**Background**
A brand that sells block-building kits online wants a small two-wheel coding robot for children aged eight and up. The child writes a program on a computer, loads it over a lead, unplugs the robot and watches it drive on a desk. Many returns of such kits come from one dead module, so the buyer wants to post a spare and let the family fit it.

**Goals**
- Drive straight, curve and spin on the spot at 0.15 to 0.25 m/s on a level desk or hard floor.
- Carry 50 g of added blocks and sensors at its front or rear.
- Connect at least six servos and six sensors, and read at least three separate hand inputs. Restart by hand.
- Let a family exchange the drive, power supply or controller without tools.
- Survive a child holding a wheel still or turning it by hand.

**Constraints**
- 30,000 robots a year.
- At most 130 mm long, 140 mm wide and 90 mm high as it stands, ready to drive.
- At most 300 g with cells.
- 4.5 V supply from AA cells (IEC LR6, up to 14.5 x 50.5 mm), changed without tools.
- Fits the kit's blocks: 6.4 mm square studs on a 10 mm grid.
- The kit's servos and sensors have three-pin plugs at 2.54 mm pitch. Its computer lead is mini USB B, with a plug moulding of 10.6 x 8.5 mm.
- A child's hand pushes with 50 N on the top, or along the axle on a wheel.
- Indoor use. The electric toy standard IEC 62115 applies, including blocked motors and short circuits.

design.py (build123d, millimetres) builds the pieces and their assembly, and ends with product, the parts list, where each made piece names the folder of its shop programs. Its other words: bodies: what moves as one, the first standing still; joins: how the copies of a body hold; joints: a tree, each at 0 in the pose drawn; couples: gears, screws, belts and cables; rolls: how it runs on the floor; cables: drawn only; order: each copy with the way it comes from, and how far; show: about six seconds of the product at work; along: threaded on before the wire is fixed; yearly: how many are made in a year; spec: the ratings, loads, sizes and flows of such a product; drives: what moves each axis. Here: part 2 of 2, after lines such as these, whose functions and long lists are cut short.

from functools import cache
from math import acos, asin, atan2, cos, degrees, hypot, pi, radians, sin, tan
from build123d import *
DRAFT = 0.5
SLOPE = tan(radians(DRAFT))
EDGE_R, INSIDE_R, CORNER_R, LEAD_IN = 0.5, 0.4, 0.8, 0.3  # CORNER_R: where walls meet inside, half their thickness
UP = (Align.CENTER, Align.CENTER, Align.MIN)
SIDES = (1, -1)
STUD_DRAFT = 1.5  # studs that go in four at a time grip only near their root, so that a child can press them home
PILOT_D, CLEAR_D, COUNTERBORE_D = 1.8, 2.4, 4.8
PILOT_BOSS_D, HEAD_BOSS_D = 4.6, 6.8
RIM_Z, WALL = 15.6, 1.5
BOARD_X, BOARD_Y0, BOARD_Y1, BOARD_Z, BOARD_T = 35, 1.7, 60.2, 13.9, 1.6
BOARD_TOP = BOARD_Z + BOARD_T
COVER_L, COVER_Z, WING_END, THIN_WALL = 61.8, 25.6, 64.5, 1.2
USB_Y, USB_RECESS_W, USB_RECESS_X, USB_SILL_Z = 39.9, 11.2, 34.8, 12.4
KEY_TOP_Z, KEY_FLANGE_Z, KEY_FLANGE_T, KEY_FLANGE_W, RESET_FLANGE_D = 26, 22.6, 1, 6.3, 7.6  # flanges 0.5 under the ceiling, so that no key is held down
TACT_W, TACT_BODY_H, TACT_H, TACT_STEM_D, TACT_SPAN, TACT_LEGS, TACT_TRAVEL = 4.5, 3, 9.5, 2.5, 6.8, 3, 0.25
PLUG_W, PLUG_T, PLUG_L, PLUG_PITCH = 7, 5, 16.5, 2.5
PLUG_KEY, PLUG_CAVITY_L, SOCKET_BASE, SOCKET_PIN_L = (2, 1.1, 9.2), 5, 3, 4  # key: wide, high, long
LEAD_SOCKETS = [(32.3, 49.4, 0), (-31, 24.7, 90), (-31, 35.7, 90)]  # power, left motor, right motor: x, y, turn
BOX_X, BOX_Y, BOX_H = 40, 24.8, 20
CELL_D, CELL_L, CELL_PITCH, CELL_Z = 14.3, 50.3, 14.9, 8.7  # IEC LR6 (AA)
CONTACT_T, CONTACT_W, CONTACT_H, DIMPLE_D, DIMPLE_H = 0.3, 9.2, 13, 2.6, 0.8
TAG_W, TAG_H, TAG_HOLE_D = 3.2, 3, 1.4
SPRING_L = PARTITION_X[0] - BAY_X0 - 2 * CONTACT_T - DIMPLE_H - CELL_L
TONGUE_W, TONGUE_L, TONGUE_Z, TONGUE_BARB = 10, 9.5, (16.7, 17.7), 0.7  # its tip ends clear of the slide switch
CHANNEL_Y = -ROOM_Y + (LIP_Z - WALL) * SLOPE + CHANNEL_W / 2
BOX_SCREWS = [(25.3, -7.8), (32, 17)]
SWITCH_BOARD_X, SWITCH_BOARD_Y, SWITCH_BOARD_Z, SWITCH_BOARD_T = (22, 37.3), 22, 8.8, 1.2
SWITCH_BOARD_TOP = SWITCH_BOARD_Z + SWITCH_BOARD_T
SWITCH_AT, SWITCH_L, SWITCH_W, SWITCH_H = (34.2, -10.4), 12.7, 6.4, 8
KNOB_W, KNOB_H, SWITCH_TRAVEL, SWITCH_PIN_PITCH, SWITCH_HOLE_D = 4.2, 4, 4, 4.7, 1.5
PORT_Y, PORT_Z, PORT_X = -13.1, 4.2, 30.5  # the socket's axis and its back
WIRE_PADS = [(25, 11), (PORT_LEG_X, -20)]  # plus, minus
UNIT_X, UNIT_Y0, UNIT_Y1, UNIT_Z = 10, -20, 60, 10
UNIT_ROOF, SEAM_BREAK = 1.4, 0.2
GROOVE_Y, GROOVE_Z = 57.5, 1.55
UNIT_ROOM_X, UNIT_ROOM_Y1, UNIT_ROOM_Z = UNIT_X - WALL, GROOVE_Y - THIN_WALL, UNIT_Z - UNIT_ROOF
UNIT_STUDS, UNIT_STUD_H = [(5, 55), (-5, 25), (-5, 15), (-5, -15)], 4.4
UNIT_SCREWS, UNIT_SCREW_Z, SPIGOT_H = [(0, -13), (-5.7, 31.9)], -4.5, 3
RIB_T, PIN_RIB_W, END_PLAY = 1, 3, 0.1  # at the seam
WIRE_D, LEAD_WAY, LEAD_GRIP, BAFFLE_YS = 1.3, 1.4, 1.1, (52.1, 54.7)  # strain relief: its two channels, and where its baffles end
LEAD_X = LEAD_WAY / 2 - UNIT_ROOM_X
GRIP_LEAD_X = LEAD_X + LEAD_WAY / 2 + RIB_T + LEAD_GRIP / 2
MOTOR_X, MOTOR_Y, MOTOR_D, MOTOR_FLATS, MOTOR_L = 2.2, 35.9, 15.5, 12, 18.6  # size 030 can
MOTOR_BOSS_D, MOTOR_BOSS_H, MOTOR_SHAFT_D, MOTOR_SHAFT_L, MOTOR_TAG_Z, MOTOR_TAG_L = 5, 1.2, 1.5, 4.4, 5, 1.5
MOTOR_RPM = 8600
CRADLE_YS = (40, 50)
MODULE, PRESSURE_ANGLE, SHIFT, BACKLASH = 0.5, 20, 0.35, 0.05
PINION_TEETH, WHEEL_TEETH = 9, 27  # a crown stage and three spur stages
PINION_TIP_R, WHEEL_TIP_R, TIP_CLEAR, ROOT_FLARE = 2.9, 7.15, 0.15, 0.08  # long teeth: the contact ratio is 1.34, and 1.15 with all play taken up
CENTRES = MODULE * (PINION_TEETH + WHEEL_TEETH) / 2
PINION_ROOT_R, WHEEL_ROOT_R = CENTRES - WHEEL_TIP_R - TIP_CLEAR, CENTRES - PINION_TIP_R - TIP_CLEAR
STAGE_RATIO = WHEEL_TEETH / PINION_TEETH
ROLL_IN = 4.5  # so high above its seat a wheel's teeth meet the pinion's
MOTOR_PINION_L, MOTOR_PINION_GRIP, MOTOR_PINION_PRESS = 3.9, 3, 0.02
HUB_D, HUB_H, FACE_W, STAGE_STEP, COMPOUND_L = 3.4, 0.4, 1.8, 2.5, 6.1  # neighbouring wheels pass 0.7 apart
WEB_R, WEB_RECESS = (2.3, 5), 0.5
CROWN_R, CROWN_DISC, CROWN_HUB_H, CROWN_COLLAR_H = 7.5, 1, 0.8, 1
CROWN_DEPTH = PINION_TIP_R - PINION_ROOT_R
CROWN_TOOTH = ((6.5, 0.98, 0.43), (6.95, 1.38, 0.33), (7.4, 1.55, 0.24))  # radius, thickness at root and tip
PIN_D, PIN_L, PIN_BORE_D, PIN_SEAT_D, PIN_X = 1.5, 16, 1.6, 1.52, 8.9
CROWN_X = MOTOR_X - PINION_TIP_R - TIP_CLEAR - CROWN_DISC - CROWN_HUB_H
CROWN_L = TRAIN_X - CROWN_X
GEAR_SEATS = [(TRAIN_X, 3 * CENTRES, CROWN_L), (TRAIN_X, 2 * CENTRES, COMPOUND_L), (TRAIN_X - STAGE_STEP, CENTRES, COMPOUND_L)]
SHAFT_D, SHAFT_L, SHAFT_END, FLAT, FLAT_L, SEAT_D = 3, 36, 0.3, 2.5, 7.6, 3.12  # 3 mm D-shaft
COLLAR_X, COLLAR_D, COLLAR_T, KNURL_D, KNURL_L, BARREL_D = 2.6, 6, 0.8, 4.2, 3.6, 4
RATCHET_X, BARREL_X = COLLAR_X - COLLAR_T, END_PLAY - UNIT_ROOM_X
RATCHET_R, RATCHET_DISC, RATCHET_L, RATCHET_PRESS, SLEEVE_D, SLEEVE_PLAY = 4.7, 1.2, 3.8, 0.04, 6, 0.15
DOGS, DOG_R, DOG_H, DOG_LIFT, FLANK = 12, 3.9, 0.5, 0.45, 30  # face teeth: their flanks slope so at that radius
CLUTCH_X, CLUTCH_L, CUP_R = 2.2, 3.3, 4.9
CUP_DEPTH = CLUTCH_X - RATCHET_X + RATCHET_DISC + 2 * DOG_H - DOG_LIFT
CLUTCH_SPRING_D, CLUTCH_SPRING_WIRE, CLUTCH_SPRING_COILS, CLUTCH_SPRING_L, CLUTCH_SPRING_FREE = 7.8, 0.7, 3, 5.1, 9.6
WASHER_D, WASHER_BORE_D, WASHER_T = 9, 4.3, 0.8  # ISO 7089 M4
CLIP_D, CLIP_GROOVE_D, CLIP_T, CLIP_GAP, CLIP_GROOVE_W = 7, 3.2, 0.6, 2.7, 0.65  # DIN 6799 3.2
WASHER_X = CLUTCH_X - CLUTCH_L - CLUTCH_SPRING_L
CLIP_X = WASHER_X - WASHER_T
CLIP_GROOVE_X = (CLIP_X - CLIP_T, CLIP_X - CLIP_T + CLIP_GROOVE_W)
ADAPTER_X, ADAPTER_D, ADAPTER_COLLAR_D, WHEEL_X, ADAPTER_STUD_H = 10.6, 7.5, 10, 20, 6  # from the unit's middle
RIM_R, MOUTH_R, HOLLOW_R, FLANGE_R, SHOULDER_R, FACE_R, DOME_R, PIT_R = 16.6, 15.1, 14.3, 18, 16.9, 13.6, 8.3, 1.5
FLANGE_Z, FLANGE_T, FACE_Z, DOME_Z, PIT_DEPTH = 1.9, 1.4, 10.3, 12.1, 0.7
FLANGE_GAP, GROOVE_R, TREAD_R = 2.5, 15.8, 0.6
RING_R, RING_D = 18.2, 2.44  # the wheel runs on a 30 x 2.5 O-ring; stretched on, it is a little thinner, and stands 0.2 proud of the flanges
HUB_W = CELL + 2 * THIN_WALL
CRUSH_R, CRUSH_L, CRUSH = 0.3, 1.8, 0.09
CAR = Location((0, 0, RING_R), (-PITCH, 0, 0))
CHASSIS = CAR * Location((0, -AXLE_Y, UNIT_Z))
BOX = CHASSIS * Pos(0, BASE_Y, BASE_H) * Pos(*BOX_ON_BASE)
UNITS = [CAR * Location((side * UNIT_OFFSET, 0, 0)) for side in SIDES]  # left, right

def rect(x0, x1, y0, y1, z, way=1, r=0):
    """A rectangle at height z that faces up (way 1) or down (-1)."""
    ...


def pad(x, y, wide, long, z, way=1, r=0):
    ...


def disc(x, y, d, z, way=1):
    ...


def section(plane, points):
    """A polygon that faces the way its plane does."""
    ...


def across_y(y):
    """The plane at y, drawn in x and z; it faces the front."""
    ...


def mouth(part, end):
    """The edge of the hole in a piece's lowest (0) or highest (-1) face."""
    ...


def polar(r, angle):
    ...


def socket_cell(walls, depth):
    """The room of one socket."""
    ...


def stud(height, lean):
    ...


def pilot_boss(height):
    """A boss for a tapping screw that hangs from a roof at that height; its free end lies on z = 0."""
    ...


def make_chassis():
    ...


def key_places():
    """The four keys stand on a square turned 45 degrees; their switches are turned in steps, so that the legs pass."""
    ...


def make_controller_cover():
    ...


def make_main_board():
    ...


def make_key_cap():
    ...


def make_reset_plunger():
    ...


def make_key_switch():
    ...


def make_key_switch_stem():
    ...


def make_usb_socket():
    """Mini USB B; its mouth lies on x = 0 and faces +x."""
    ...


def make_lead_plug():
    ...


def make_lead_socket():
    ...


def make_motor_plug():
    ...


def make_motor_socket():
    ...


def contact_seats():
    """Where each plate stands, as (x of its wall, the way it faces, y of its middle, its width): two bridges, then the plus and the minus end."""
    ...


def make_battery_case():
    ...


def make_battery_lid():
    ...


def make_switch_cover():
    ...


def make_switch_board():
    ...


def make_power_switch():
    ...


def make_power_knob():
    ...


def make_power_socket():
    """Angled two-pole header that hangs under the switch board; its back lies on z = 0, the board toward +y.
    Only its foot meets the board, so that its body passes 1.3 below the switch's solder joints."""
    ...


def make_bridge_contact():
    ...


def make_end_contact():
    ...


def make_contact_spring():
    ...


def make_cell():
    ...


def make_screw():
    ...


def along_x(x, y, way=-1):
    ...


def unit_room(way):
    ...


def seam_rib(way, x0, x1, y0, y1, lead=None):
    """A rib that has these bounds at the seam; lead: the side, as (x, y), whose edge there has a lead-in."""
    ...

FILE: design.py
def housing_ribs():
    """The bounds and lead-in of each rib."""
    left, right, rear, wall = (1, 0), (-1, 0), (0, 1), UNIT_ROOM_X + 0.5
    ribs = []
    for x, y, long in GEAR_SEATS:  # at both ends of each gear, and a stop for its pin; the crown's rib runs on to the screw boss
        y0, y1, near, far = y - PIN_RIB_W / 2, y + PIN_RIB_W / 2, x + END_PLAY, x - long - END_PLAY
        ribs += [(near, near + RIB_T, y0, y1, right), (far - RIB_T, far, y0, UNIT_SCREWS[1][1] if long == CROWN_L else y1, left),
                 (-wall, PIN_X - PIN_L - END_PLAY, y - RIB_T / 2, y + RIB_T / 2)]
    # The shaft's collar bears on a buttressed rib, its other shoulder on the wall: they take the push of fitting a wheel
    thrust = COLLAR_X + END_PLAY
    ribs += [(thrust, thrust + THIN_WALL, -COLLAR_D / 2 - 0.4, CENTRES - WHEEL_TIP_R - 0.45, right), (thrust + 0.6, wall, -RIB_T / 2, RIB_T / 2)]
    # Before, round and behind the motor
    ribs += [(-wall, wall, MOTOR_Y - 0.05 - RIB_T, MOTOR_Y - 0.05, rear), *[(-wall, wall, y - RIB_T / 2, y + RIB_T / 2) for y in CRADLE_YS],
             (MOTOR_X + 3.3, MOTOR_X + 3.3 + RIB_T, MOTOR_Y + MOTOR_L + 0.05, UNIT_ROOM_Y1 + 0.5, (0, -1))]
    # Strain relief: the lead turns right round one baffle, and is then pinched between this and a second, core above core
    x0, x1 = GRIP_LEAD_X - LEAD_GRIP / 2, GRIP_LEAD_X + LEAD_GRIP / 2
    return ribs + [(x0 - RIB_T, x0, BAFFLE_YS[0], UNIT_ROOM_Y1 + 0.5, left), (x1, x1 + RIB_T, CRADLE_YS[1], BAFFLE_YS[1], right)]


@cache
def housing_half(way):
    """What the upper (1) and the lower (-1) half share. Every seat is split by the seam, and flared there."""
    with BuildPart() as half:
        extrude(rect(-UNIT_X, UNIT_X, UNIT_Y0, UNIT_Y1, 0, way, 0.7), UNIT_Z, taper=DRAFT)
        fillet(half.edges().group_by(Axis.Z)[::way][-1], EDGE_R)
        chamfer(half.edges().group_by(Axis.Z)[::way][0], SEAM_BREAK)
        add(unit_room(way), mode=Mode.SUBTRACT)
        extrude(rect(-UNIT_X - 1, UNIT_X + 1, GROOVE_Y, UNIT_Y1 + 1, 0, way), GROOVE_Z, mode=Mode.SUBTRACT)  # groove for the lead
        extrude(pad(LEAD_X, UNIT_ROOM_Y1 + 0.3, LEAD_WAY, 2 * THIN_WALL + 0.2, 0, way), LEAD_WAY, mode=Mode.SUBTRACT)
        add([seam_rib(way, *rib) for rib in housing_ribs()])
        with BuildSketch(across_y(MOTOR_Y)):  # the can's flats keep it from turning
            with Locations((MOTOR_X, 0)):
                Circle(MOTOR_D / 2 + 0.03)
                Polygon(*[(s * (MOTOR_FLATS / 2 + 0.1 - 2 * SLOPE * z), way * z) for s, z in ((1, 0), (1, 8), (-1, 8), (-1, 0))][::way], align=None, mode=Mode.INTERSECT)
        extrude(amount=MOTOR_L, dir=(0, 1, 0), mode=Mode.SUBTRACT)
        with Locations(across_y(MOTOR_Y).location * Pos(MOTOR_X, 0)):
            Cylinder(MOTOR_BOSS_D / 2 + 0.02, 2 * MOTOR_BOSS_H + 0.2, mode=Mode.SUBTRACT)
        for _, y, _ in GEAR_SEATS:
            with Locations(along_x(PIN_X - PIN_L / 2, y)):
                Cylinder(PIN_SEAT_D / 2, PIN_L + 2 * END_PLAY, mode=Mode.SUBTRACT)
            extrude(pad(PIN_X - PIN_L / 2, y, PIN_L + 2 * END_PLAY + 2 * LEAD_IN, PIN_D + 0.5, 0, way), LEAD_IN + 0.05, taper=45, mode=Mode.SUBTRACT)
        with Locations(along_x(0, 0)):
            Cylinder(SEAT_D / 2, 2 * UNIT_X + 1, mode=Mode.SUBTRACT)
        with Locations(along_x(UNIT_ROOM_X + 0.1, 0)):  # the shaft runs free of the thrust rib
            Cylinder(SHAFT_D / 2 + 0.2, UNIT_ROOM_X, align=UP, mode=Mode.SUBTRACT)
        for wide, long in ((2 * UNIT_X + 2, SEAT_D + 2 * LEAD_IN), (2 * (UNIT_ROOM_X + LEAD_IN), BARREL_D + 1)):
            extrude(pad(0, 0, wide, long, 0, way), LEAD_IN + 0.05, taper=45, mode=Mode.SUBTRACT)
    return half.part


@cache
def make_upper_housing():
    with BuildPart() as upper:
        add(housing_half(1))
        with Locations(*[(x, y, -SPIGOT_H) for x, y in UNIT_SCREWS]):  # the bosses enter the lower half before any rib meets a hub, and locate it
            add(pilot_boss(UNIT_ROOM_Z + SPIGOT_H))
        x, y = UNIT_SCREWS[1]
        for tie in ((-UNIT_ROOM_X - 0.5, x - 1.5, y - 1.1, y + 1.1), (x - 0.9, x + 0.9, y + 1.5, MOTOR_Y - 0.5)):
            extrude(rect(*tie, UNIT_ROOM_Z, -1), UNIT_ROOM_Z, taper=DRAFT)
        with Locations(*[(x, y, UNIT_Z) for x, y in UNIT_STUDS]):
            add(stud(UNIT_STUD_H, STUD_DRAFT))
    return upper.part


@cache
def make_lower_housing():
    with BuildPart() as lower:
        add(housing_half(-1))
        x, y = UNIT_SCREWS[1]
        extrude(rect(-UNIT_ROOM_X - 0.5, x, y - 2.5, MOTOR_Y - 0.5, -UNIT_ROOM_Z), UNIT_ROOM_Z, taper=DRAFT)
        for x, y in UNIT_SCREWS:
            extrude(disc(x, y, HEAD_BOSS_D + 0.1, -UNIT_ROOM_Z), UNIT_ROOM_Z, taper=DRAFT)
            extrude(disc(x, y, PILOT_BOSS_D + 0.15, 0, -1), SPIGOT_H + 0.1, taper=DRAFT, mode=Mode.SUBTRACT)
            extrude(disc(x, y, PILOT_BOSS_D + 0.15 + 2 * LEAD_IN, 0, -1), 2 * LEAD_IN, taper=45, mode=Mode.SUBTRACT)
            extrude(disc(x, y, COUNTERBORE_D + 0.1, -UNIT_Z), UNIT_Z + UNIT_SCREW_Z, taper=DRAFT, mode=Mode.SUBTRACT)
            extrude(disc(x, y, CLEAR_D, UNIT_SCREW_Z), -UNIT_SCREW_Z, mode=Mode.SUBTRACT)
    return lower.part


@cache
def make_motor():
    """Size 030 can; its front lies on z = 0, its flats face along x."""
    with BuildPart() as motor:
        with BuildSketch():
            Circle(MOTOR_D / 2)
            Rectangle(MOTOR_FLATS, MOTOR_D, mode=Mode.INTERSECT)
        extrude(amount=-MOTOR_L)
        fillet(motor.edges().group_by(Axis.Z)[-1], 0.6)
        extrude(disc(0, 0, MOTOR_BOSS_D, MOTOR_BOSS_H, -1), MOTOR_L + 2 * MOTOR_BOSS_H)
        extrude(disc(0, 0, MOTOR_SHAFT_D + 0.04, MOTOR_BOSS_H, -1), MOTOR_L, mode=Mode.SUBTRACT)
        for side in SIDES:
            extrude(pad(0, side * MOTOR_TAG_Z, 0.3, 1.5, -MOTOR_L, -1), MOTOR_TAG_L)
    return motor.part


@cache
def make_motor_shaft():
    with BuildPart() as shaft:
        extrude(disc(0, 0, MOTOR_SHAFT_D, MOTOR_SHAFT_L, -1), MOTOR_SHAFT_L + MOTOR_L - MOTOR_BOSS_H - 0.1)
        chamfer(shaft.edges().group_by(Axis.Z)[-1], 0.15)
    return shaft.part


def teeth(count, z):
    """The involute outline of a pinion or a wheel at height z, with a tooth on +x."""
    shift, tip_r, root_r, flare = (SHIFT, PINION_TIP_R, PINION_ROOT_R, 0) if count == PINION_TEETH else (-SHIFT, WHEEL_TIP_R, WHEEL_ROOT_R, ROOT_FLARE)
    angle = radians(PRESSURE_ANGLE)
    base_r = MODULE * count / 2 * cos(angle)
    involute = lambda a: tan(a) - a
    half = lambda r: degrees((pi / 2 + 2 * shift * tan(angle) - BACKLASH / MODULE) / count + involute(angle) - involute(acos(min(1, base_r / r))))
    radii, foot = (base_r, (base_r + tip_r) / 2, tip_r), half(base_r) + degrees(flare / root_r)
    with BuildSketch(Plane.XY.offset(z)) as outline:
        with BuildLine():
            for k in range(count):
                middle, after = 360 * k / count, 360 * (k + 1) / count
                for side in SIDES:
                    Line(polar(root_r, middle + side * foot), polar(base_r, middle + side * half(base_r)))
                    ThreePointArc(*[polar(r, middle + side * half(r)) for r in radii])
                ThreePointArc(*[polar(tip_r, middle + s * half(tip_r)) for s in (-1, 0, 1)])
                ThreePointArc(polar(root_r, middle + foot), polar(root_r, (middle + after) / 2), polar(root_r, after - foot))
        make_face()
    return outline.sketch


@cache
def make_motor_pinion():
    """It is pressed on until the shaft's end meets the floor of its bore; the shaft's knurl carries the torque."""
    with BuildPart() as pinion:
        extrude(teeth(PINION_TEETH, 0), MOTOR_PINION_L)
        extrude(disc(0, 0, MOTOR_SHAFT_D - MOTOR_PINION_PRESS, 0), MOTOR_PINION_GRIP, mode=Mode.SUBTRACT)
        chamfer(mouth(pinion, 0), LEAD_IN)
    return pinion.part


def face_tooth(root, high, sections):
    """A tooth that stands on a face at height root and runs along +x; sections: radius, thickness at root and tip."""
    with BuildPart() as tooth:
        loft([section(Plane.YZ.offset(r), [(-foot / 2, root), (foot / 2, root), (tip / 2, root + high), (-tip / 2, root + high)]) for r, foot, tip in sections], ruled=True)
    return tooth.part


@cache
def make_crown_gear():
    root = CROWN_HUB_H + CROWN_DISC
    with BuildPart() as gear:
        extrude(disc(0, 0, HUB_D, 0), CROWN_HUB_H)
        extrude(disc(0, 0, 2 * CROWN_R, CROWN_HUB_H), CROWN_DISC)
        with PolarLocations(0, WHEEL_TEETH):
            add(face_tooth(root, CROWN_DEPTH, CROWN_TOOTH))
        extrude(disc(0, 0, 2 * PINION_TIP_R + 0.2, root), CROWN_COLLAR_H, taper=2 * DRAFT)
        extrude(teeth(PINION_TEETH, root + CROWN_COLLAR_H), CROWN_L - root - CROWN_COLLAR_H)
        extrude(disc(0, 0, PIN_BORE_D, 0), CROWN_L, mode=Mode.SUBTRACT)
        chamfer(mouth(gear, -1), LEAD_IN)
    return gear.part


@cache
def make_compound_gear():
    with BuildPart() as gear:
        extrude(disc(0, 0, HUB_D, 0), HUB_H)
        extrude(teeth(WHEEL_TEETH, HUB_H), FACE_W)
        extrude(teeth(PINION_TEETH, HUB_H + FACE_W), COMPOUND_L - HUB_H - FACE_W)
        with BuildSketch(Plane.XY.offset(HUB_H)):  # the gate's mark lies sunk in this recess
            Circle(WEB_R[1])
            Circle(WEB_R[0], mode=Mode.SUBTRACT)
        extrude(amount=WEB_RECESS, mode=Mode.SUBTRACT)
        extrude(disc(0, 0, PIN_BORE_D, 0), COMPOUND_L, mode=Mode.SUBTRACT)
        chamfer(mouth(gear, -1), LEAD_IN)
    return gear.part


def dog(root, way):
    """One vee tooth of the clutch, which points up (1) or down (-1). It widens with the radius, so that the flanks bear all along."""
    run = 1 / tan(radians(FLANK))
    tip = pi * DOG_R / DOGS - DOG_LIFT * run
    width = lambda r, arc: 2 * r * tan(arc / DOG_R / 2)
    return face_tooth(root, way * DOG_H, [(r, width(r, tip + 2 * DOG_H * run), width(r, tip)) for r in (SLEEVE_D / 2 - 0.3, CUP_R + 0.1)])


@cache
def make_clutch_gear():
    """The last gear: a cup whose floor has the face teeth that drive the ratchet. Under overload it rides over them, against the spring."""
    with BuildPart() as gear:
        extrude(teeth(WHEEL_TEETH, 0), CLUTCH_L)
        extrude(disc(0, 0, 2 * CUP_R, 0), CUP_DEPTH, mode=Mode.SUBTRACT)
        with PolarLocations(0, DOGS, 180 / DOGS):
            add(dog(CUP_DEPTH, -1))
        extrude(disc(0, 0, SLEEVE_D + SLEEVE_PLAY, 0), CLUTCH_L, mode=Mode.SUBTRACT)
    return gear.part


@cache
def make_clutch_ratchet():
    """Pressed on the knurl up to the collar, toward which the spring pushes it. It slips alike both ways, and needs no grease:
    with 11 N on it, at 0.055 N m for acetal on nylon (friction 0.2), at 0.045 if greased (0.15), and at 0.09 for 0.3."""
    with BuildPart() as ratchet:
        extrude(disc(0, 0, 2 * RATCHET_R, 0), RATCHET_DISC)
        with PolarLocations(0, DOGS):
            add(dog(RATCHET_DISC, 1))
        extrude(disc(0, 0, 2 * RATCHET_R, 0), RATCHET_L, mode=Mode.INTERSECT)
        extrude(disc(0, 0, SLEEVE_D, 0), RATCHET_L)
        chamfer(ratchet.edges().group_by(Axis.Z)[-1], LEAD_IN)
        extrude(disc(0, 0, KNURL_D - RATCHET_PRESS, 0), RATCHET_L, mode=Mode.SUBTRACT)
        chamfer(mouth(ratchet, 0), LEAD_IN)
    return ratchet.part


@cache
def make_clutch_spring():
    with BuildPart() as spring:
        Cylinder(CLUTCH_SPRING_D / 2, CLUTCH_SPRING_L, align=UP)
        Cylinder(CLUTCH_SPRING_D / 2 - CLUTCH_SPRING_WIRE, CLUTCH_SPRING_L, align=UP, mode=Mode.SUBTRACT)
    return spring.part


@cache
def make_clutch_washer():
    with BuildPart() as washer:
        Cylinder(WASHER_D / 2, WASHER_T, align=UP)
        Cylinder(WASHER_BORE_D / 2, WASHER_T, align=UP, mode=Mode.SUBTRACT)
    return washer.part


@cache
def make_clutch_clip():
    """Its gap faces +x."""
    with BuildPart() as clip:
        Cylinder(CLIP_D / 2, CLIP_T, align=UP)
        Cylinder(CLIP_GROOVE_D / 2, CLIP_T, align=UP, mode=Mode.SUBTRACT)
        extrude(rect(0, CLIP_D, -CLIP_GAP / 2, CLIP_GAP / 2, 0), CLIP_T, mode=Mode.SUBTRACT)
    return clip.part


@cache
def make_gear_pin():
    with BuildPart() as pin:
        Cylinder(PIN_D / 2, PIN_L, align=UP)
        chamfer(pin.edges().filter_by(GeomType.CIRCLE), 0.15)
    return pin.part


def shaft_outline():
    """The headed shaft as (x, radius), from -x on: journal, barrel, knurled seat, collar, journal."""
    r, end, seat = SHAFT_D / 2, SHAFT_L / 2, RATCHET_X - KNURL_L
    return [(-end, 0), (-end, r - SHAFT_END), (SHAFT_END - end, r), (BARREL_X, r), (BARREL_X, BARREL_D / 2), (seat - LEAD_IN, BARREL_D / 2), (seat, KNURL_D / 2),
            (RATCHET_X, KNURL_D / 2), (RATCHET_X, COLLAR_D / 2), (COLLAR_X - 0.2, COLLAR_D / 2), (COLLAR_X, COLLAR_D / 2 - 0.2), (COLLAR_X, r), (end - SHAFT_END, r), (end, r - SHAFT_END), (end, 0)]


@cache
def make_output_shaft():
    """Along x, with a flat at each end, so that one unit serves on the left and on the right."""
    with BuildPart() as shaft:
        revolve(section(Plane.XY, shaft_outline()), Axis.X)
        revolve(rect(*CLIP_GROOVE_X, CLIP_GROOVE_D / 2, BARREL_D, 0), Axis.X, mode=Mode.SUBTRACT)
        for side in SIDES:
            extrude(rect(side * (SHAFT_L / 2 - FLAT_L), side * SHAFT_L / 2, -SHAFT_D, SHAFT_D, FLAT - SHAFT_D / 2), SHAFT_D, mode=Mode.SUBTRACT)
    return shaft.part


# ---- Wheel

@cache
def make_wheel_adapter():
    """Its shoulder lies on z = 0; the stud points to +z, the flat of its bore to +y."""
    long = WHEEL_X - ADAPTER_X
    with BuildPart() as adapter:
        extrude(disc(0, 0, ADAPTER_COLLAR_D, 0, -1), 1.2)
        extrude(disc(0, 0, ADAPTER_D, 0, -1), long, taper=DRAFT)
        add(stud(ADAPTER_STUD_H, DRAFT))
        with BuildSketch(Plane.XY.offset(-long)):
            Circle(SHAFT_D / 2 + 0.05)
            with Locations((0, FLAT - 0.03)):
                Rectangle(SHAFT_D, SHAFT_D, mode=Mode.SUBTRACT)
        extrude(amount=SHAFT_L / 2 - ADAPTER_X, mode=Mode.SUBTRACT)
        for side in SIDES:  # two crush ribs wedge the shaft against the flat; it goes on with about 30 N
            extrude(disc(*polar(SHAFT_D / 2 + CRUSH_R / 2, side * 40 - 90), 2 * CRUSH_R, SHAFT_L / 2 - WHEEL_X, -1), CRUSH_L)
        with BuildSketch(Plane.XY.offset(-long)):
            Circle((SHAFT_D - CRUSH) / 2)
            with Locations((0, SHAFT_D / 2)):
                Rectangle(SHAFT_D, SHAFT_D, mode=Mode.SUBTRACT)
        extrude(amount=SHAFT_L / 2 - ADAPTER_X, mode=Mode.SUBTRACT)
        with Locations((0, 0, -long)):
            Cone(SHAFT_D / 2 + 0.4, SHAFT_D / 2 - 0.6, 1, align=UP, mode=Mode.SUBTRACT)
    return adapter.part


@cache
def make_wheel():
    groove0, inside = FLANGE_Z + FLANGE_T, FACE_Z - 1.7
    groove1, top = groove0 + FLANGE_GAP, groove0 + FLANGE_GAP + FLANGE_T
    with BuildPart() as wheel:
        with BuildSketch(Plane.XZ) as profile:
            with BuildLine():
                Polyline((HOLLOW_R, groove0), (MOUTH_R, 0), (RIM_R, 0), (RIM_R, FLANGE_Z), (FLANGE_R, FLANGE_Z), (FLANGE_R, groove0),
                         (GROOVE_R, groove0), (GROOVE_R, groove1), (FLANGE_R, groove1), (FLANGE_R, top), (SHOULDER_R, top))
                RadiusArc((SHOULDER_R, top), (FACE_R, FACE_Z), -3.5)
                Line((FACE_R, FACE_Z), (DOME_R, FACE_Z))
                RadiusArc((DOME_R, FACE_Z), (PIT_R, DOME_Z), -20)
                TangentArc((0, DOME_Z - PIT_DEPTH), (PIT_R, DOME_Z), tangent=(1, 0))
                Polyline((0, DOME_Z - PIT_DEPTH), (0, inside), (HOLLOW_R - 2.1, inside))
                TangentArc((HOLLOW_R - 2.1, inside), (HOLLOW_R - 0.1, inside - 1.9), tangent=(1, 0))
                Line((HOLLOW_R - 0.1, inside - 1.9), (HOLLOW_R, groove0))
            make_face()
            fillet(profile.vertices().filter_by(lambda v: abs(v.X - FLANGE_R) < 0.01), TREAD_R)
            fillet(profile.vertices().filter_by(lambda v: abs(v.X - GROOVE_R) < 0.01), CORNER_R)
            fillet(profile.vertices().filter_by(lambda v: RIM_R - 0.01 < v.X < SHOULDER_R + 0.01 and (v.Y < FLANGE_Z + 0.01 or v.Y > top - 0.01)), INSIDE_R)
        revolve(axis=Axis.Z)
        extrude(pad(0, 0, HUB_W + 0.2, HUB_W + 0.2, FACE_Z, -1, 1), FACE_Z, taper=DRAFT)  # the block system's ribbed socket
        fillet(wheel.edges().filter_by_position(Axis.Z, inside - 0.01, inside + 0.01).filter_by(lambda e: abs(e.center().X) < HUB_W and abs(e.center().Y) < HUB_W and e.length < 2 * HUB_W), CORNER_R)
        add(socket_cell((False,) * 4, FACE_Z - 0.8), mode=Mode.SUBTRACT)
    return wheel.part


@cache
def make_rubber_ring():
    """An O-ring as it lies in the wheel's groove, a little flattened on the floor."""
    with BuildPart() as ring:
        with Locations((0, 0, FLANGE_Z + FLANGE_T + FLANGE_GAP / 2)):
            Torus(RING_R - RING_D / 2, RING_D / 2)
            Cylinder(GROOVE_R, RING_D, mode=Mode.SUBTRACT)
    return ring.part


# ---- Places

ON_BOARD = CHASSIS * Pos(0, 0, BOARD_TOP)
KEYS = [ON_BOARD * key for key in key_places()]
SOCKETS = [ON_BOARD * Location((x, y), turn) for x, y, turn in LEAD_SOCKETS]
PORT = BOX * Plane((PORT_X, PORT_Y, PORT_Z), x_dir=(0, 1, 0), z_dir=(1, 0, 0)).location
PLUGS = [socket * Pos(0, 0, SOCKET_BASE) for socket in (*SOCKETS, PORT)]
SWITCH = BOX * Pos(*SWITCH_AT, SWITCH_BOARD_TOP)
PLATES = [BOX * Plane((x, y, WALL), x_dir=(0, way, 0), z_dir=(way, 0, 0)).location for x, way, y, _ in contact_seats()]
# Front, middle and rear cell in series: each spring stands on a plate and presses on a minus pole
SPRINGS = [PLATES[plate] * Pos(x, CELL_Z - WALL, CONTACT_T) for plate, x in ((3, 0), (1, -CELL_PITCH / 2), (0, CELL_PITCH / 2))]
MOTORS = [unit * across_y(MOTOR_Y).location * Pos(MOTOR_X, 0) for unit in UNITS]
WHEELS = [unit * Plane((side * WHEEL_X, 0, 0), x_dir=(0, side, 0), z_dir=(side, 0, 0)).location for unit, side in zip(UNITS, SIDES)]
SCREWS = [unit * Location((x, y, UNIT_SCREW_Z), (180, 0, 0)) for unit in UNITS for x, y in UNIT_SCREWS]
SCREWS += [BOX * Location((x, y, SWITCH_BOARD_Z - 2), (180, 0, 0)) for x, y in BOX_SCREWS]
KEY_CAP = Pos(0, 0, KEY_FLANGE_Z - BOARD_TOP)
MOTOR_PINION = Pos(0, 0, MOTOR_SHAFT_L - MOTOR_PINION_GRIP)

if __name__ == "__main__":
    assembly = Compound(children=[
        CHASSIS * make_chassis(),  # Chassis-1
        CHASSIS * make_controller_cover(),  # Controller cover-1
        CHASSIS * Pos(0, 0, BOARD_Z) * make_main_board(),  # Main board-1
        *[key * make_key_switch() for key in KEYS],  # Key switch
        *[key * make_key_switch_stem() for key in KEYS],  # Key switch stem
        *[key * KEY_CAP * make_key_cap() for key in KEYS[:4]],  # Key cap
        KEYS[4] * KEY_CAP * make_reset_plunger(),  # Reset plunger-1
        ON_BOARD * Pos(BOARD_X, USB_Y) * make_usb_socket(),  # USB socket-1
        SOCKETS[0] * make_lead_socket(),  # Lead socket-1
        *[socket * make_motor_socket() for socket in SOCKETS[1:]],  # Motor socket
        *[plug * make_lead_plug() for plug in (PLUGS[0], PLUGS[3])],  # Lead plug
        *[plug * make_motor_plug() for plug in PLUGS[1:3]],  # Motor plug
        BOX * make_battery_case(),  # Battery case-1
        BOX * make_battery_lid(),  # Battery lid-1
        BOX * make_switch_cover(),  # Switch cover-1
        BOX * Pos(0, 0, SWITCH_BOARD_Z) * make_switch_board(),  # Switch board-1
        SWITCH * make_power_switch(),  # Power switch-1
        SWITCH * make_power_knob(),  # Power knob-1
        PORT * make_power_socket(),  # Power socket-1
        *[plate * make_bridge_contact() for plate in PLATES[:2]],  # Bridge contact
        *[plate * make_end_contact() for plate in PLATES[2:]],  # End contact
        *[spring * make_contact_spring() for spring in SPRINGS],  # Contact spring
        *[spring * Pos(0, 0, SPRING_L) * make_cell() for spring in SPRINGS],  # AA cell
        *[unit * make_upper_housing() for unit in UNITS],  # Upper housing
        *[unit * make_lower_housing() for unit in UNITS],  # Lower housing
        *[motor * make_motor() for motor in MOTORS],  # Motor
        *[motor * make_motor_shaft() for motor in MOTORS],  # Motor shaft
        *[motor * MOTOR_PINION * make_motor_pinion() for motor in MOTORS],  # Motor pinion
        *[unit * along_x(CROWN_X, GEAR_SEATS[0][1], 1).location * make_crown_gear() for unit in UNITS],  # Crown gear
        *[unit * along_x(x, y).location * make_compound_gear() for unit in UNITS for x, y, _ in GEAR_SEATS[1:]],  # Compound gear
        *[unit * along_x(PIN_X, y).location * make_gear_pin() for unit in UNITS for _, y, _ in GEAR_SEATS],  # Gear pin
        *[unit * along_x(CLUTCH_X, 0).location * make_clutch_gear() for unit in UNITS],  # Clutch gear
        *[unit * along_x(RATCHET_X, 0).location * make_clutch_ratchet() for unit in UNITS],  # Clutch ratchet
        *[unit * along_x(CLUTCH_X - CLUTCH_L, 0).location * make_clutch_spring() for unit in UNITS],  # Clutch spring
        *[unit * along_x(WASHER_X, 0).location * make_clutch_washer() for unit in UNITS],  # Clutch washer
        *[unit * along_x(CLIP_X, 0).location * make_clutch_clip() for unit in UNITS],  # Clutch clip
        *[unit * make_output_shaft() for unit in UNITS],  # Output shaft
        *[screw * make_screw() for screw in SCREWS],  # Screw
        *[wheel * make_wheel_adapter() for wheel in WHEELS],  # Wheel adapter
        *[wheel * make_wheel() for wheel in WHEELS],  # Wheel
        *[wheel * make_rubber_ring() for wheel in WHEELS],  # Rubber ring
    ])


def point(frame, x=0, y=0, z=0):
    return [round(v, 3) for v in (frame * Pos(x, y, z)).position]

def heading(frame, x, y, z):
    return [round(v, 5) for v in (frame * Pos(x, y, z)).position - frame.position]


def wire(colour, points):
    """One core of 26 AWG through the points; at each it heads from the one before to the one after."""
    ways = [Vector(points[min(k + 1, len(points) - 1)]) - Vector(points[max(k - 1, 0)]) for k in range(len(points))]
    return {"d": WIRE_D, "finish": colour, "through": [["frame", at, [round(v, 3) for v in way.normalized()]] for at, way in zip(points, ways)]}


def in_plug(plug, pole):
    """From the crimp contact of one pole (-1 or 1) to the plug's mouth."""
    return [point(PLUGS[plug], pole * PLUG_PITCH / 2, 0, z) for z in (PLUG_L - PLUG_CAVITY_L, PLUG_L)]


def in_unit(unit, pole):
    """From the groove, through the rear wall and round the baffle, to the motor's upper (1) or lower (-1) tag."""
    z, behind = pole * WIRE_D / 2, (MOTOR_Y + MOTOR_L + UNIT_ROOM_Y1) / 2
    low, turn = z - LEAD_WAY, BAFFLE_YS[0] - WIRE_D / 2 - 0.1
    way = [(LEAD_X - 3, UNIT_Y1 - 1, z), (LEAD_X - 0.6, GROOVE_Y + 0.7, z), (LEAD_X, GROOVE_Y - 0.6, z), (LEAD_X, BAFFLE_YS[1], z - 0.3), (LEAD_X, BAFFLE_YS[0] + 0.3, low),
           ((LEAD_X + GRIP_LEAD_X) / 2, turn, low), (GRIP_LEAD_X, BAFFLE_YS[0] + 0.3, low), (GRIP_LEAD_X, BAFFLE_YS[1] - 0.3, low), (GRIP_LEAD_X + 1.2, behind + 0.1, low),
           (MOTOR_X - 3.8, behind, pole * 2.8), (MOTOR_X - 2, behind, pole * (MOTOR_TAG_Z - 0.5)), (MOTOR_X - 0.15, behind, pole * MOTOR_TAG_Z)]
    return [point(UNITS[unit], *at) for at in way]


def on_car(*points):
    return [point(CAR, *at) for at in points]


def in_box(*points):
    return [point(BOX, *at) for at in points]


def made(folder, material, finish, **more):
    return {"folder": folder, "material": material, "finish": finish, **more}


def bought(name, material, finish, grams):
    return {"bought": name, "material": material, "finish": finish, "grams": grams}


def put(copies, way=None, travel=30):
    return {"put": copies, "from": way, "travel": travel} if way else {"put": copies}


GREY, BLACK, PALE, WHITE = "#bcc3cb plastic", "#3a383c plastic", "#d9dde3 plastic", "#e9ecf5 plastic"
RED_WIRE, BLACK_WIRE = "#d8202c plastic", "#1e1c1f plastic"
MOTOR_NAME = "small brushed DC motor 030, 4.5 V, 8600 rpm, 0.8 A stalled, knurled 1.5 shaft, with 100 nF across its tags and a built-in PTC (holds 0.25 A, trips at 0.5 A)"
KEY_NAME, SWITCH_NAME = "tactile switch 4.5 x 4.5 x 9.5, surface mount, 1.6 N", "slide switch SPDT 3 A, 12.7 x 6.4, 4 mm travel, square knob"
LEFT, RIGHT = heading(CAR, 1, 0, 0), heading(CAR, -1, 0, 0)
REAR, FRONT, ABOVE, BELOW = heading(CAR, 0, 1, 0), heading(CAR, 0, -1, 0), heading(CAR, 0, 0, 1), heading(CAR, 0, 0, -1)
DRIVES = [("left", 1, UNITS[0], LEFT), ("right", 2, UNITS[1], RIGHT)]
KEY_NAMES = ["key A2", "key A0", "key A1", "key A3", "reset key"]
CAPS = [f"Key cap-{n}" for n in range(1, 5)] + ["Reset plunger-1"]
RATIO = STAGE_RATIO ** 4


def train(side, n):
    """One unit's gears from the motor on: each body and its gear."""
    return [(f"{side} crown", f"Crown gear-{n}"), (f"{side} second gear", f"Compound gear-{2 * n - 1}"), (f"{side} third gear", f"Compound gear-{2 * n}")]


def rolled_in(group, unit, y):
    """An axis at y comes down, and for the last of its way its wheel rolls round the pinion behind it into mesh."""
    angle = atan2(ROLL_IN, CENTRES) * (1 + 1 / STAGE_RATIO)
    return {**put([group], ABOVE), "turn": {"at": point(unit, 0, y + ROLL_IN / 2 / tan(angle / 2), ROLL_IN / 2), "axis": LEFT, "angle": round(-degrees(angle), 1)}}


def unit_steps(side, n):
    gears = [gear for _, gear in train(side, n)]
    return [
        *[{"group": f"{side} pin {k + 1}", "steps": [put([f"Gear pin-{3 * n - 2 + k}"]), put([gear], LEFT if k else RIGHT, 20)]} for k, gear in enumerate(gears)],
        # One hand holds the motor and the other the crown on its pin; they go in together
        {"group": f"{side} motor", "steps": [put([f"Motor-{n}", f"Motor shaft-{n}"]), put([f"Motor pinion-{n}"], FRONT, 10), put([f"@{side} pin 1"], RIGHT, 20)]},
        {"group": f"{side} output", "steps": [
            put([f"Output shaft-{n}"]), *[put([f"Clutch {piece}-{n}"], RIGHT) for piece in ("ratchet", "gear", "spring", "washer")], put([f"Clutch clip-{n}"], FRONT, 10)]},
        # One axis after the other is laid into its flared seats; seats and teeth are greased before the unit is closed
        {"group": f"{side} unit", "steps": [
            put([f"Lower housing-{n}"]), put([f"@{side} motor"], ABOVE),
            *[rolled_in(f"@{side} {group}", UNITS[n - 1], k * CENTRES) for group, k in (("pin 2", 2), ("pin 3", 1), ("output", 0))],
            put([f"Upper housing-{n}"], ABOVE), put([f"Screw-{2 * n - 1}", f"Screw-{2 * n}"], BELOW)]},
    ]


product = {
    "name": "Block-built two-wheel coding robot",
    "yearly": 30000,
    "pieces": {
        "Chassis": made("chassis", "ABS", GREY),
        "Controller cover": made("controller_cover", "PC", "clear"),
        "Main board": made("main_board", "FR4", "#27528f plastic"),
        "Key cap": made("key_cap", "ABS", PALE),
        "Reset plunger": made("reset_plunger", "ABS", PALE),
        "Battery case": made("battery_case", "ABS", BLACK),
        "Battery lid": made("battery_lid", "ABS", BLACK),
        "Switch cover": made("switch_cover", "ABS", BLACK),
        "Switch board": made("switch_board", "FR4", "green plastic"),
        "Bridge contact": made("bridge_contact", "brass C260", "nickel"),
        "End contact": made("end_contact", "brass C260", "nickel"),
        "Contact spring": made("contact_spring", "spring steel", "nickel"),
        "Upper housing": made("upper_housing", "ABS", GREY),
        "Lower housing": made("lower_housing", "ABS", GREY),
        "Motor pinion": made("motor_pinion", "acetal (POM)", "white plastic"),
        "Crown gear": made("crown_gear", "PA6", "ivory plastic"),
        "Compound gear": made("compound_gear", "acetal (POM)", "white plastic"),
        "Clutch gear": made("clutch_gear", "PA6", "ivory plastic"),
        "Clutch ratchet": made("clutch_ratchet", "acetal (POM)", "white plastic"),
        "Clutch spring": made("clutch_spring", "spring steel", "steel"),
        "Output shaft": made("output_shaft", "cold-heading steel 23B2", "nickel"),  # hardened and tempered to a yield point of 640 MPa, as class 8.8 screws are
        "Wheel adapter": made("wheel_adapter", "ABS", GREY),
        "Wheel": made("wheel", "ABS", "#2b292d plastic"),
        "Key switch": bought(KEY_NAME, "pa6", "black plastic", 0.15),
        "Key switch stem": bought(KEY_NAME, "pom", "black plastic", 0.05),
        "USB socket": {**bought("mini USB B socket, surface mount", "steel", "nickel", 0.8), "inside": "black plastic"},
        "Lead socket": bought("2-pole keyed header, upright, 2.5 mm pitch, 3 A", "pa6", WHITE, 0.3),
        "Power socket": bought("2-pole keyed header, angled, 2.5 mm pitch, 3 A", "pa6", WHITE, 0.4),
        "Lead plug": bought("2-pole keyed plug with crimp contacts, 2.5 mm pitch, 3 A", "pa6", WHITE, 0.6),
        "Motor socket": bought("2-pole keyed header, upright, offset key, 2.5 mm pitch, 3 A", "pa6", WHITE, 0.3),
        "Motor plug": bought("2-pole keyed plug with crimp contacts, offset key, 2.5 mm pitch, 3 A", "pa6", WHITE, 0.6),
        "Power switch": bought(SWITCH_NAME, "steel", "zinc steel", 1.5),
        "Power knob": bought(SWITCH_NAME, "pom", BLACK, 0.2),
        "AA cell": {"bought": "CELL AA", "grams": 23},
        "Motor": bought(MOTOR_NAME, "steel", "zinc steel", 10.7),
        "Motor shaft": bought(MOTOR_NAME, "steel", "steel", 0.3),
        "Rubber ring": bought("O-ring 30 x 2.5, EPDM", "rubber", "black plastic", 0.6),
        "Gear pin": {"bought": "ISO2338 1.5x16"},
        "Clutch washer": {"bought": "ISO7089 M4"},
        "Clutch clip": {"bought": "DIN6799 3.2"},
        "Screw": {"bought": "TAPPING 2.2x9.5"},
    },
    "bodies": {
        "frame": [],
        **{f"{side} wheel": [f"{piece}-{n}" for piece in ("Wheel", "Rubber ring", "Wheel adapter", "Output shaft", "Clutch ratchet", "Clutch gear", "Clutch spring", "Clutch washer", "Clutch clip")] for side, n, _, _ in DRIVES},
        **{body: [gear] for side, n, _, _ in DRIVES for body, gear in train(side, n)},
        **{f"{side} rotor": [f"Motor shaft-{n}", f"Motor pinion-{n}"] for side, n, _, _ in DRIVES},
        **{key: [f"Key switch stem-{k + 1}", cap] for k, (key, cap) in enumerate(zip(KEY_NAMES, CAPS))},
        "power knob": ["Power knob-1"],
    },
    "joins": [
        ["Controller cover-1", "Chassis-1", "snap"],
        *[[part, "Main board-1", "solder"] for part in ("USB socket-1", "Lead socket-1", "Motor socket-1", "Motor socket-2", *(f"Key switch-{n}" for n in range(1, 6)))],
        *[[cap, f"Key switch stem-{k + 1}", "rests"] for k, cap in enumerate(CAPS)],  # captive under the cover by their flanges
        # The plugs are held by their spring contacts on the pins, and pull off by hand
        ["Lead plug-1", "Lead socket-1", "press"],
        *[[f"Motor plug-{n}", f"Motor socket-{n}", "press"] for n in (1, 2)],
        ["Lead plug-2", "Power socket-1", "press"],
        ["Power switch-1", "Switch board-1", "solder"],
        ["Power socket-1", "Switch board-1", "solder"],
        ["Battery case-1", "Chassis-1", "press"],
        ["Battery lid-1", "Switch cover-1", "snap"],
        *[[f"{plate} contact-{n}", "Battery case-1", "press"] for plate in ("Bridge", "End") for n in (1, 2)],  # by their barbs
        *[[f"Contact spring-{k + 1}", plate, "solder"] for k, plate in enumerate(("End contact-2", "Bridge contact-2", "Bridge contact-1"))],
        *[[f"Upper housing-{n}", "Chassis-1", "press"] for n in (1, 2)],
        *[[f"{a}-{n}", f"{b}-{n}", "press"] for n in (1, 2) for a, b in (
            ("Motor pinion", "Motor shaft"), ("Clutch ratchet", "Output shaft"), ("Wheel adapter", "Output shaft"), ("Wheel", "Wheel adapter"))],
        *[[f"Clutch clip-{n}", f"Output shaft-{n}", "snap"] for n in (1, 2)],
        *[[f"Rubber ring-{n}", f"Wheel-{n}", "snap"] for n in (1, 2)],  # stretched on, between the flanges
    ],
    "joints": [
        *[{"name": f"{side} wheel", "type": "hinge", "on": "frame", "moves": f"{side} wheel", "at": point(unit), "axis": LEFT} for side, _, unit, _ in DRIVES],
        *[{"name": body, "type": "hinge", "on": "frame", "moves": body, "at": point(unit, x - long / 2, y), "axis": LEFT}
          for side, n, unit, _ in DRIVES for (body, _), (x, y, long) in zip(train(side, n), GEAR_SEATS)],
        *[{"name": f"{side} rotor", "type": "hinge", "on": "frame", "moves": f"{side} rotor", "at": point(MOTORS[n - 1]), "axis": REAR} for side, n, _, _ in DRIVES],
        *[{"name": key, "type": "slide", "on": "frame", "moves": key, "at": point(place, z=TACT_BODY_H), "axis": BELOW, "range": [0, TACT_TRAVEL]} for key, place in zip(KEY_NAMES, KEYS)],
        {"name": "power switch", "type": "slide", "on": "frame", "moves": "power knob", "at": point(SWITCH, z=SWITCH_H), "axis": REAR, "range": [0, SWITCH_TRAVEL]},
    ],
    "couples": [couple for side, n, _, _ in DRIVES for couple in (
        {"follows": f"{side} third gear", "drive": f"{side} wheel", "ratio": -STAGE_RATIO, "between": [f"Compound gear-{2 * n}", f"Clutch gear-{n}"]},
        {"follows": f"{side} second gear", "drive": f"{side} third gear", "ratio": -STAGE_RATIO, "between": [f"Compound gear-{2 * n - 1}", f"Compound gear-{2 * n}"]},
        {"follows": f"{side} crown", "drive": f"{side} second gear", "ratio": -STAGE_RATIO, "between": [f"Crown gear-{n}", f"Compound gear-{2 * n - 1}"]},
        {"follows": f"{side} rotor", "drive": f"{side} crown", "ratio": STAGE_RATIO, "between": [f"Motor pinion-{n}", f"Crown gear-{n}"]})],
    # 0.5 mN m at best efficiency, 81 to 1, 62% through the train; the clutch slips at the peak, well under the 0.13 of a stalled motor
    "drives": [{"joint": f"{side} wheel", "by": [f"Motor-{n}", f"Motor shaft-{n}"], "rated": 0.025, "peak": 0.055, "speed": round(6 * MOTOR_RPM / RATIO)} for side, n, _, _ in DRIVES],
    "rolls": {"along": [0, -1, 0], "wheels": [["left wheel", "Rubber ring-1"], ["right wheel", "Rubber ring-2"]]},
    # Rails: cells 4.5 V, 0.8 A with both clutches slipping and 1.6 A as both motors start, through a 1.75 A resettable fuse and the slide switch, which is the stop.
    #   The power lead takes it to the main board: reverse-polarity FETs, then two H-bridges of 4 A MOSFETs, and the servo ports.
    #   Cells or USB, each behind a diode, feed 470 uF, which bridges a motor start, and the regulator: 3.3 V, 250 mA for the controller, the USB bridge, keys and sensor ports.
    # Left motor: first bridge, socket M1. Right motor: second bridge, socket M2. The PTC in each motor cuts a stall off. No brakes, encoders or sensors are fitted.
    "cables": [
        # From the end contacts to the switch board
        wire(RED_WIRE, [point(PLATES[2], 0, CONTACT_H + TAG_H / 2), *in_box((22.5, 14, 15.6), (24.7, 11.6, 13), (*WIRE_PADS[0], SWITCH_BOARD_TOP))]),
        wire(BLACK_WIRE, [point(PLATES[3], 0, CONTACT_H + TAG_H / 2, CONTACT_T), *in_box(
            (-36.7, -17.5, 15.7), (-36.9, -20.8, 13.8), *[(x, CHANNEL_Y, z) for x, z in ((-36.9, 10.5), (-36.9, 5), (-35.4, 2.6), (-32, 2.25), (-10, 2.25), (10, 2.25), (22, 2.3))], (26.5, -20.9, 4.2), (*WIRE_PADS[1], SWITCH_BOARD_Z))]),
        # Power lead: its slack is tucked in between the cover and the chassis's rear step
        wire(BLACK_WIRE, in_plug(3, -1) + on_car((52, 22.3, 31.8), (54, 22, 26.2), (49, 20.2, 21), (43, 19, 20.6), (36.7, 18.8, 21), (32, 17.5, 23.5), (33.5, 16, 27.4), (39.6, 15.8, 29.2), (43, 15, 33.4), (44.8, 13.8, 38.4), (44.2, 11, 43.8), (42, 8, 47.4), (39.3, 4.5, 49.2), (35.6, 0.8, 48.4)) + in_plug(0, 1)[::-1]),
        wire(RED_WIRE, in_plug(3, 1) + on_car((52.6, 23.7, 32.8), (55.3, 21, 29.4), (54.8, 19.6, 25.2), (51.6, 18.5, 22), (46.7, 17.6, 20.8), (38, 17.2, 21), (33.4, 15.6, 22.8), (34.8, 15, 26), (40, 15.4, 27.6), (44.1, 13.6, 32.9), (45.8, 11.5, 39.3), (44.1, 9.3, 43.3), (41, 7.3, 46), (37.5, 5, 47.6), (33.2, 1.6, 47.9)) + in_plug(0, -1)[::-1]),
        wire(BLACK_WIRE, in_plug(1, -1) + on_car((-31.5, -27.2, 49.5), (-33, -27, 54), (-36, -23.8, 56.1), (-39.8, -18.2, 54.2), (-42.8, -14.2, 49), (-44.3, -11.8, 41), (-44, -3, 24), (-43.6, 25, 8), (-43.6, 52, 0.2), (-39, 61.3, -0.65), (-28, 61.3, -0.65), (-10, 60.5, -0.65), (10, 59.2, -0.65)) + in_unit(0, -1)),
        wire(RED_WIRE, in_plug(1, 1) + on_car((-31.7, -24.6, 49.7), (-33.5, -24.6, 53.6), (-36.8, -21.2, 55), (-40, -16.5, 52.6), (-42.4, -13, 47), (-43.5, -10.6, 41), (-43.6, -2, 25), (-43.6, 25.5, 9.3), (-43.6, 52.3, 1.5), (-39, 61.3, 0.65), (-28, 61.3, 0.65), (-10, 60.5, 0.65), (10, 59.2, 0.65)) + in_unit(0, 1)),
        wire(BLACK_WIRE, in_plug(2, -1) + on_car((-31.2, -15.8, 49.9), (-32.5, -14.6, 54.2), (-35.3, -10.5, 55.5), (-39, -3.6, 52.2), (-42, 4.6, 45.2), (-44, 14.4, 34.7), (-43, 28, 18), (-42.2, 43, 3.5), (-42.2, 54, -0.65)) + in_unit(1, -1)),
        wire(RED_WIRE, in_plug(2, 1) + on_car((-32.6, -13.9, 48.7), (-35.3, -13.2, 52.6), (-38, -9.2, 54), (-41, -2.5, 50.5), (-43, 4, 44.4), (-44.5, 13, 34.4), (-42, 29, 18.3), (-42.2, 43.6, 4.7), (-42.2, 54, 0.65)) + in_unit(1, 1)),
    ],
    "order": [
        *[step for side, n, _, _ in DRIVES for step in unit_steps(side, n)],
        {"group": "main board", "steps": [
            put(["Main board-1"]), put(["USB socket-1", "Lead socket-1", "Motor socket-1", "Motor socket-2"], ABOVE, 15),
            *[put([f"Key switch-{n}", f"Key switch stem-{n}"], ABOVE, 15) for n in range(1, 6)], put(CAPS, ABOVE, 10)]},
        {"group": "controller", "steps": [put(["Chassis-1"]), put(["@main board"], ABOVE), put(["Controller cover-1"], ABOVE)]},
        {"group": "switch board", "steps": [put(["Switch board-1"]), put(["Power switch-1", "Power knob-1"], ABOVE, 15), put(["Power socket-1"], BELOW, 15)]},
        *[{"group": f"spring plate {k + 1}", "steps": [put([plate]), put([f"Contact spring-{k + 1}"], way, 10)]}
          for k, (plate, way) in enumerate((("End contact-2", LEFT), ("Bridge contact-2", RIGHT), ("Bridge contact-1", LEFT)))],
        {"group": "battery box", "steps": [
            put(["Battery case-1"]), put(["End contact-1"], ABOVE), *[put([f"@spring plate {k}"], ABOVE) for k in (1, 2, 3)],
            put(["@switch board"], ABOVE), put(["Switch cover-1"], ABOVE), put(["Screw-5", "Screw-6"], BELOW)]},
        # The rings are stretched over a flange into their wheels' grooves
        *[{"group": f"{side} ringed wheel", "steps": [put([f"Wheel-{n}"]), put([f"Rubber ring-{n}"], way, 20)]} for side, n, _, way in DRIVES],
        put(["@controller"]),
        put(["@left unit"], BELOW),
        put(["@right unit"], BELOW),
        put(["@battery box"], ABOVE, 50),
        *[put([copy], way) for side, n, _, way in DRIVES for copy in (f"Wheel adapter-{n}", f"@{side} ringed wheel")],
        put(["AA cell-1", "AA cell-2", "AA cell-3"], ABOVE),
        {"put": ["Battery lid-1"], "path": [heading(CAR, -TONGUE_L - 1, 0, 0), heading(CAR, 0, 0, 10)]},
        put(["Lead plug-1", "Motor plug-1", "Motor plug-2"], ABOVE),
        put(["Lead plug-2"], LEFT),
    ],
    "show": [
        {"move": {"power switch": SWITCH_TRAVEL}, "seconds": 0.5},
        {"move": {"key A0": TACT_TRAVEL}, "seconds": 0.3},
        {"move": {"key A0": 0}, "seconds": 0.2},
        {"move": {"roll": 250}, "seconds": 2.1},
        {"move": {"key A3": TACT_TRAVEL}, "seconds": 0.3},
        {"move": {"key A3": 0}, "seconds": 0.2},
        {"move": {"roll": 0}, "seconds": 2.1},
        {"move": {"power switch": 0}, "seconds": 0.5},
    ],
    "spec": {"grams": 266, "volts": 4.5, "loads": [
        {"on": "Battery lid-1", "newtons": 50, "way": BELOW, "at": point(BOX, -10, 0, BOX_H)},
        {"on": "Controller cover-1", "newtons": 50, "way": BELOW, "at": point(CHASSIS, 5, 45, COVER_Z)},
        {"on": "Wheel-2", "newtons": 50, "way": LEFT, "at": point(WHEELS[1], 2 * PIT_R, 0, DOME_Z)}]},
}
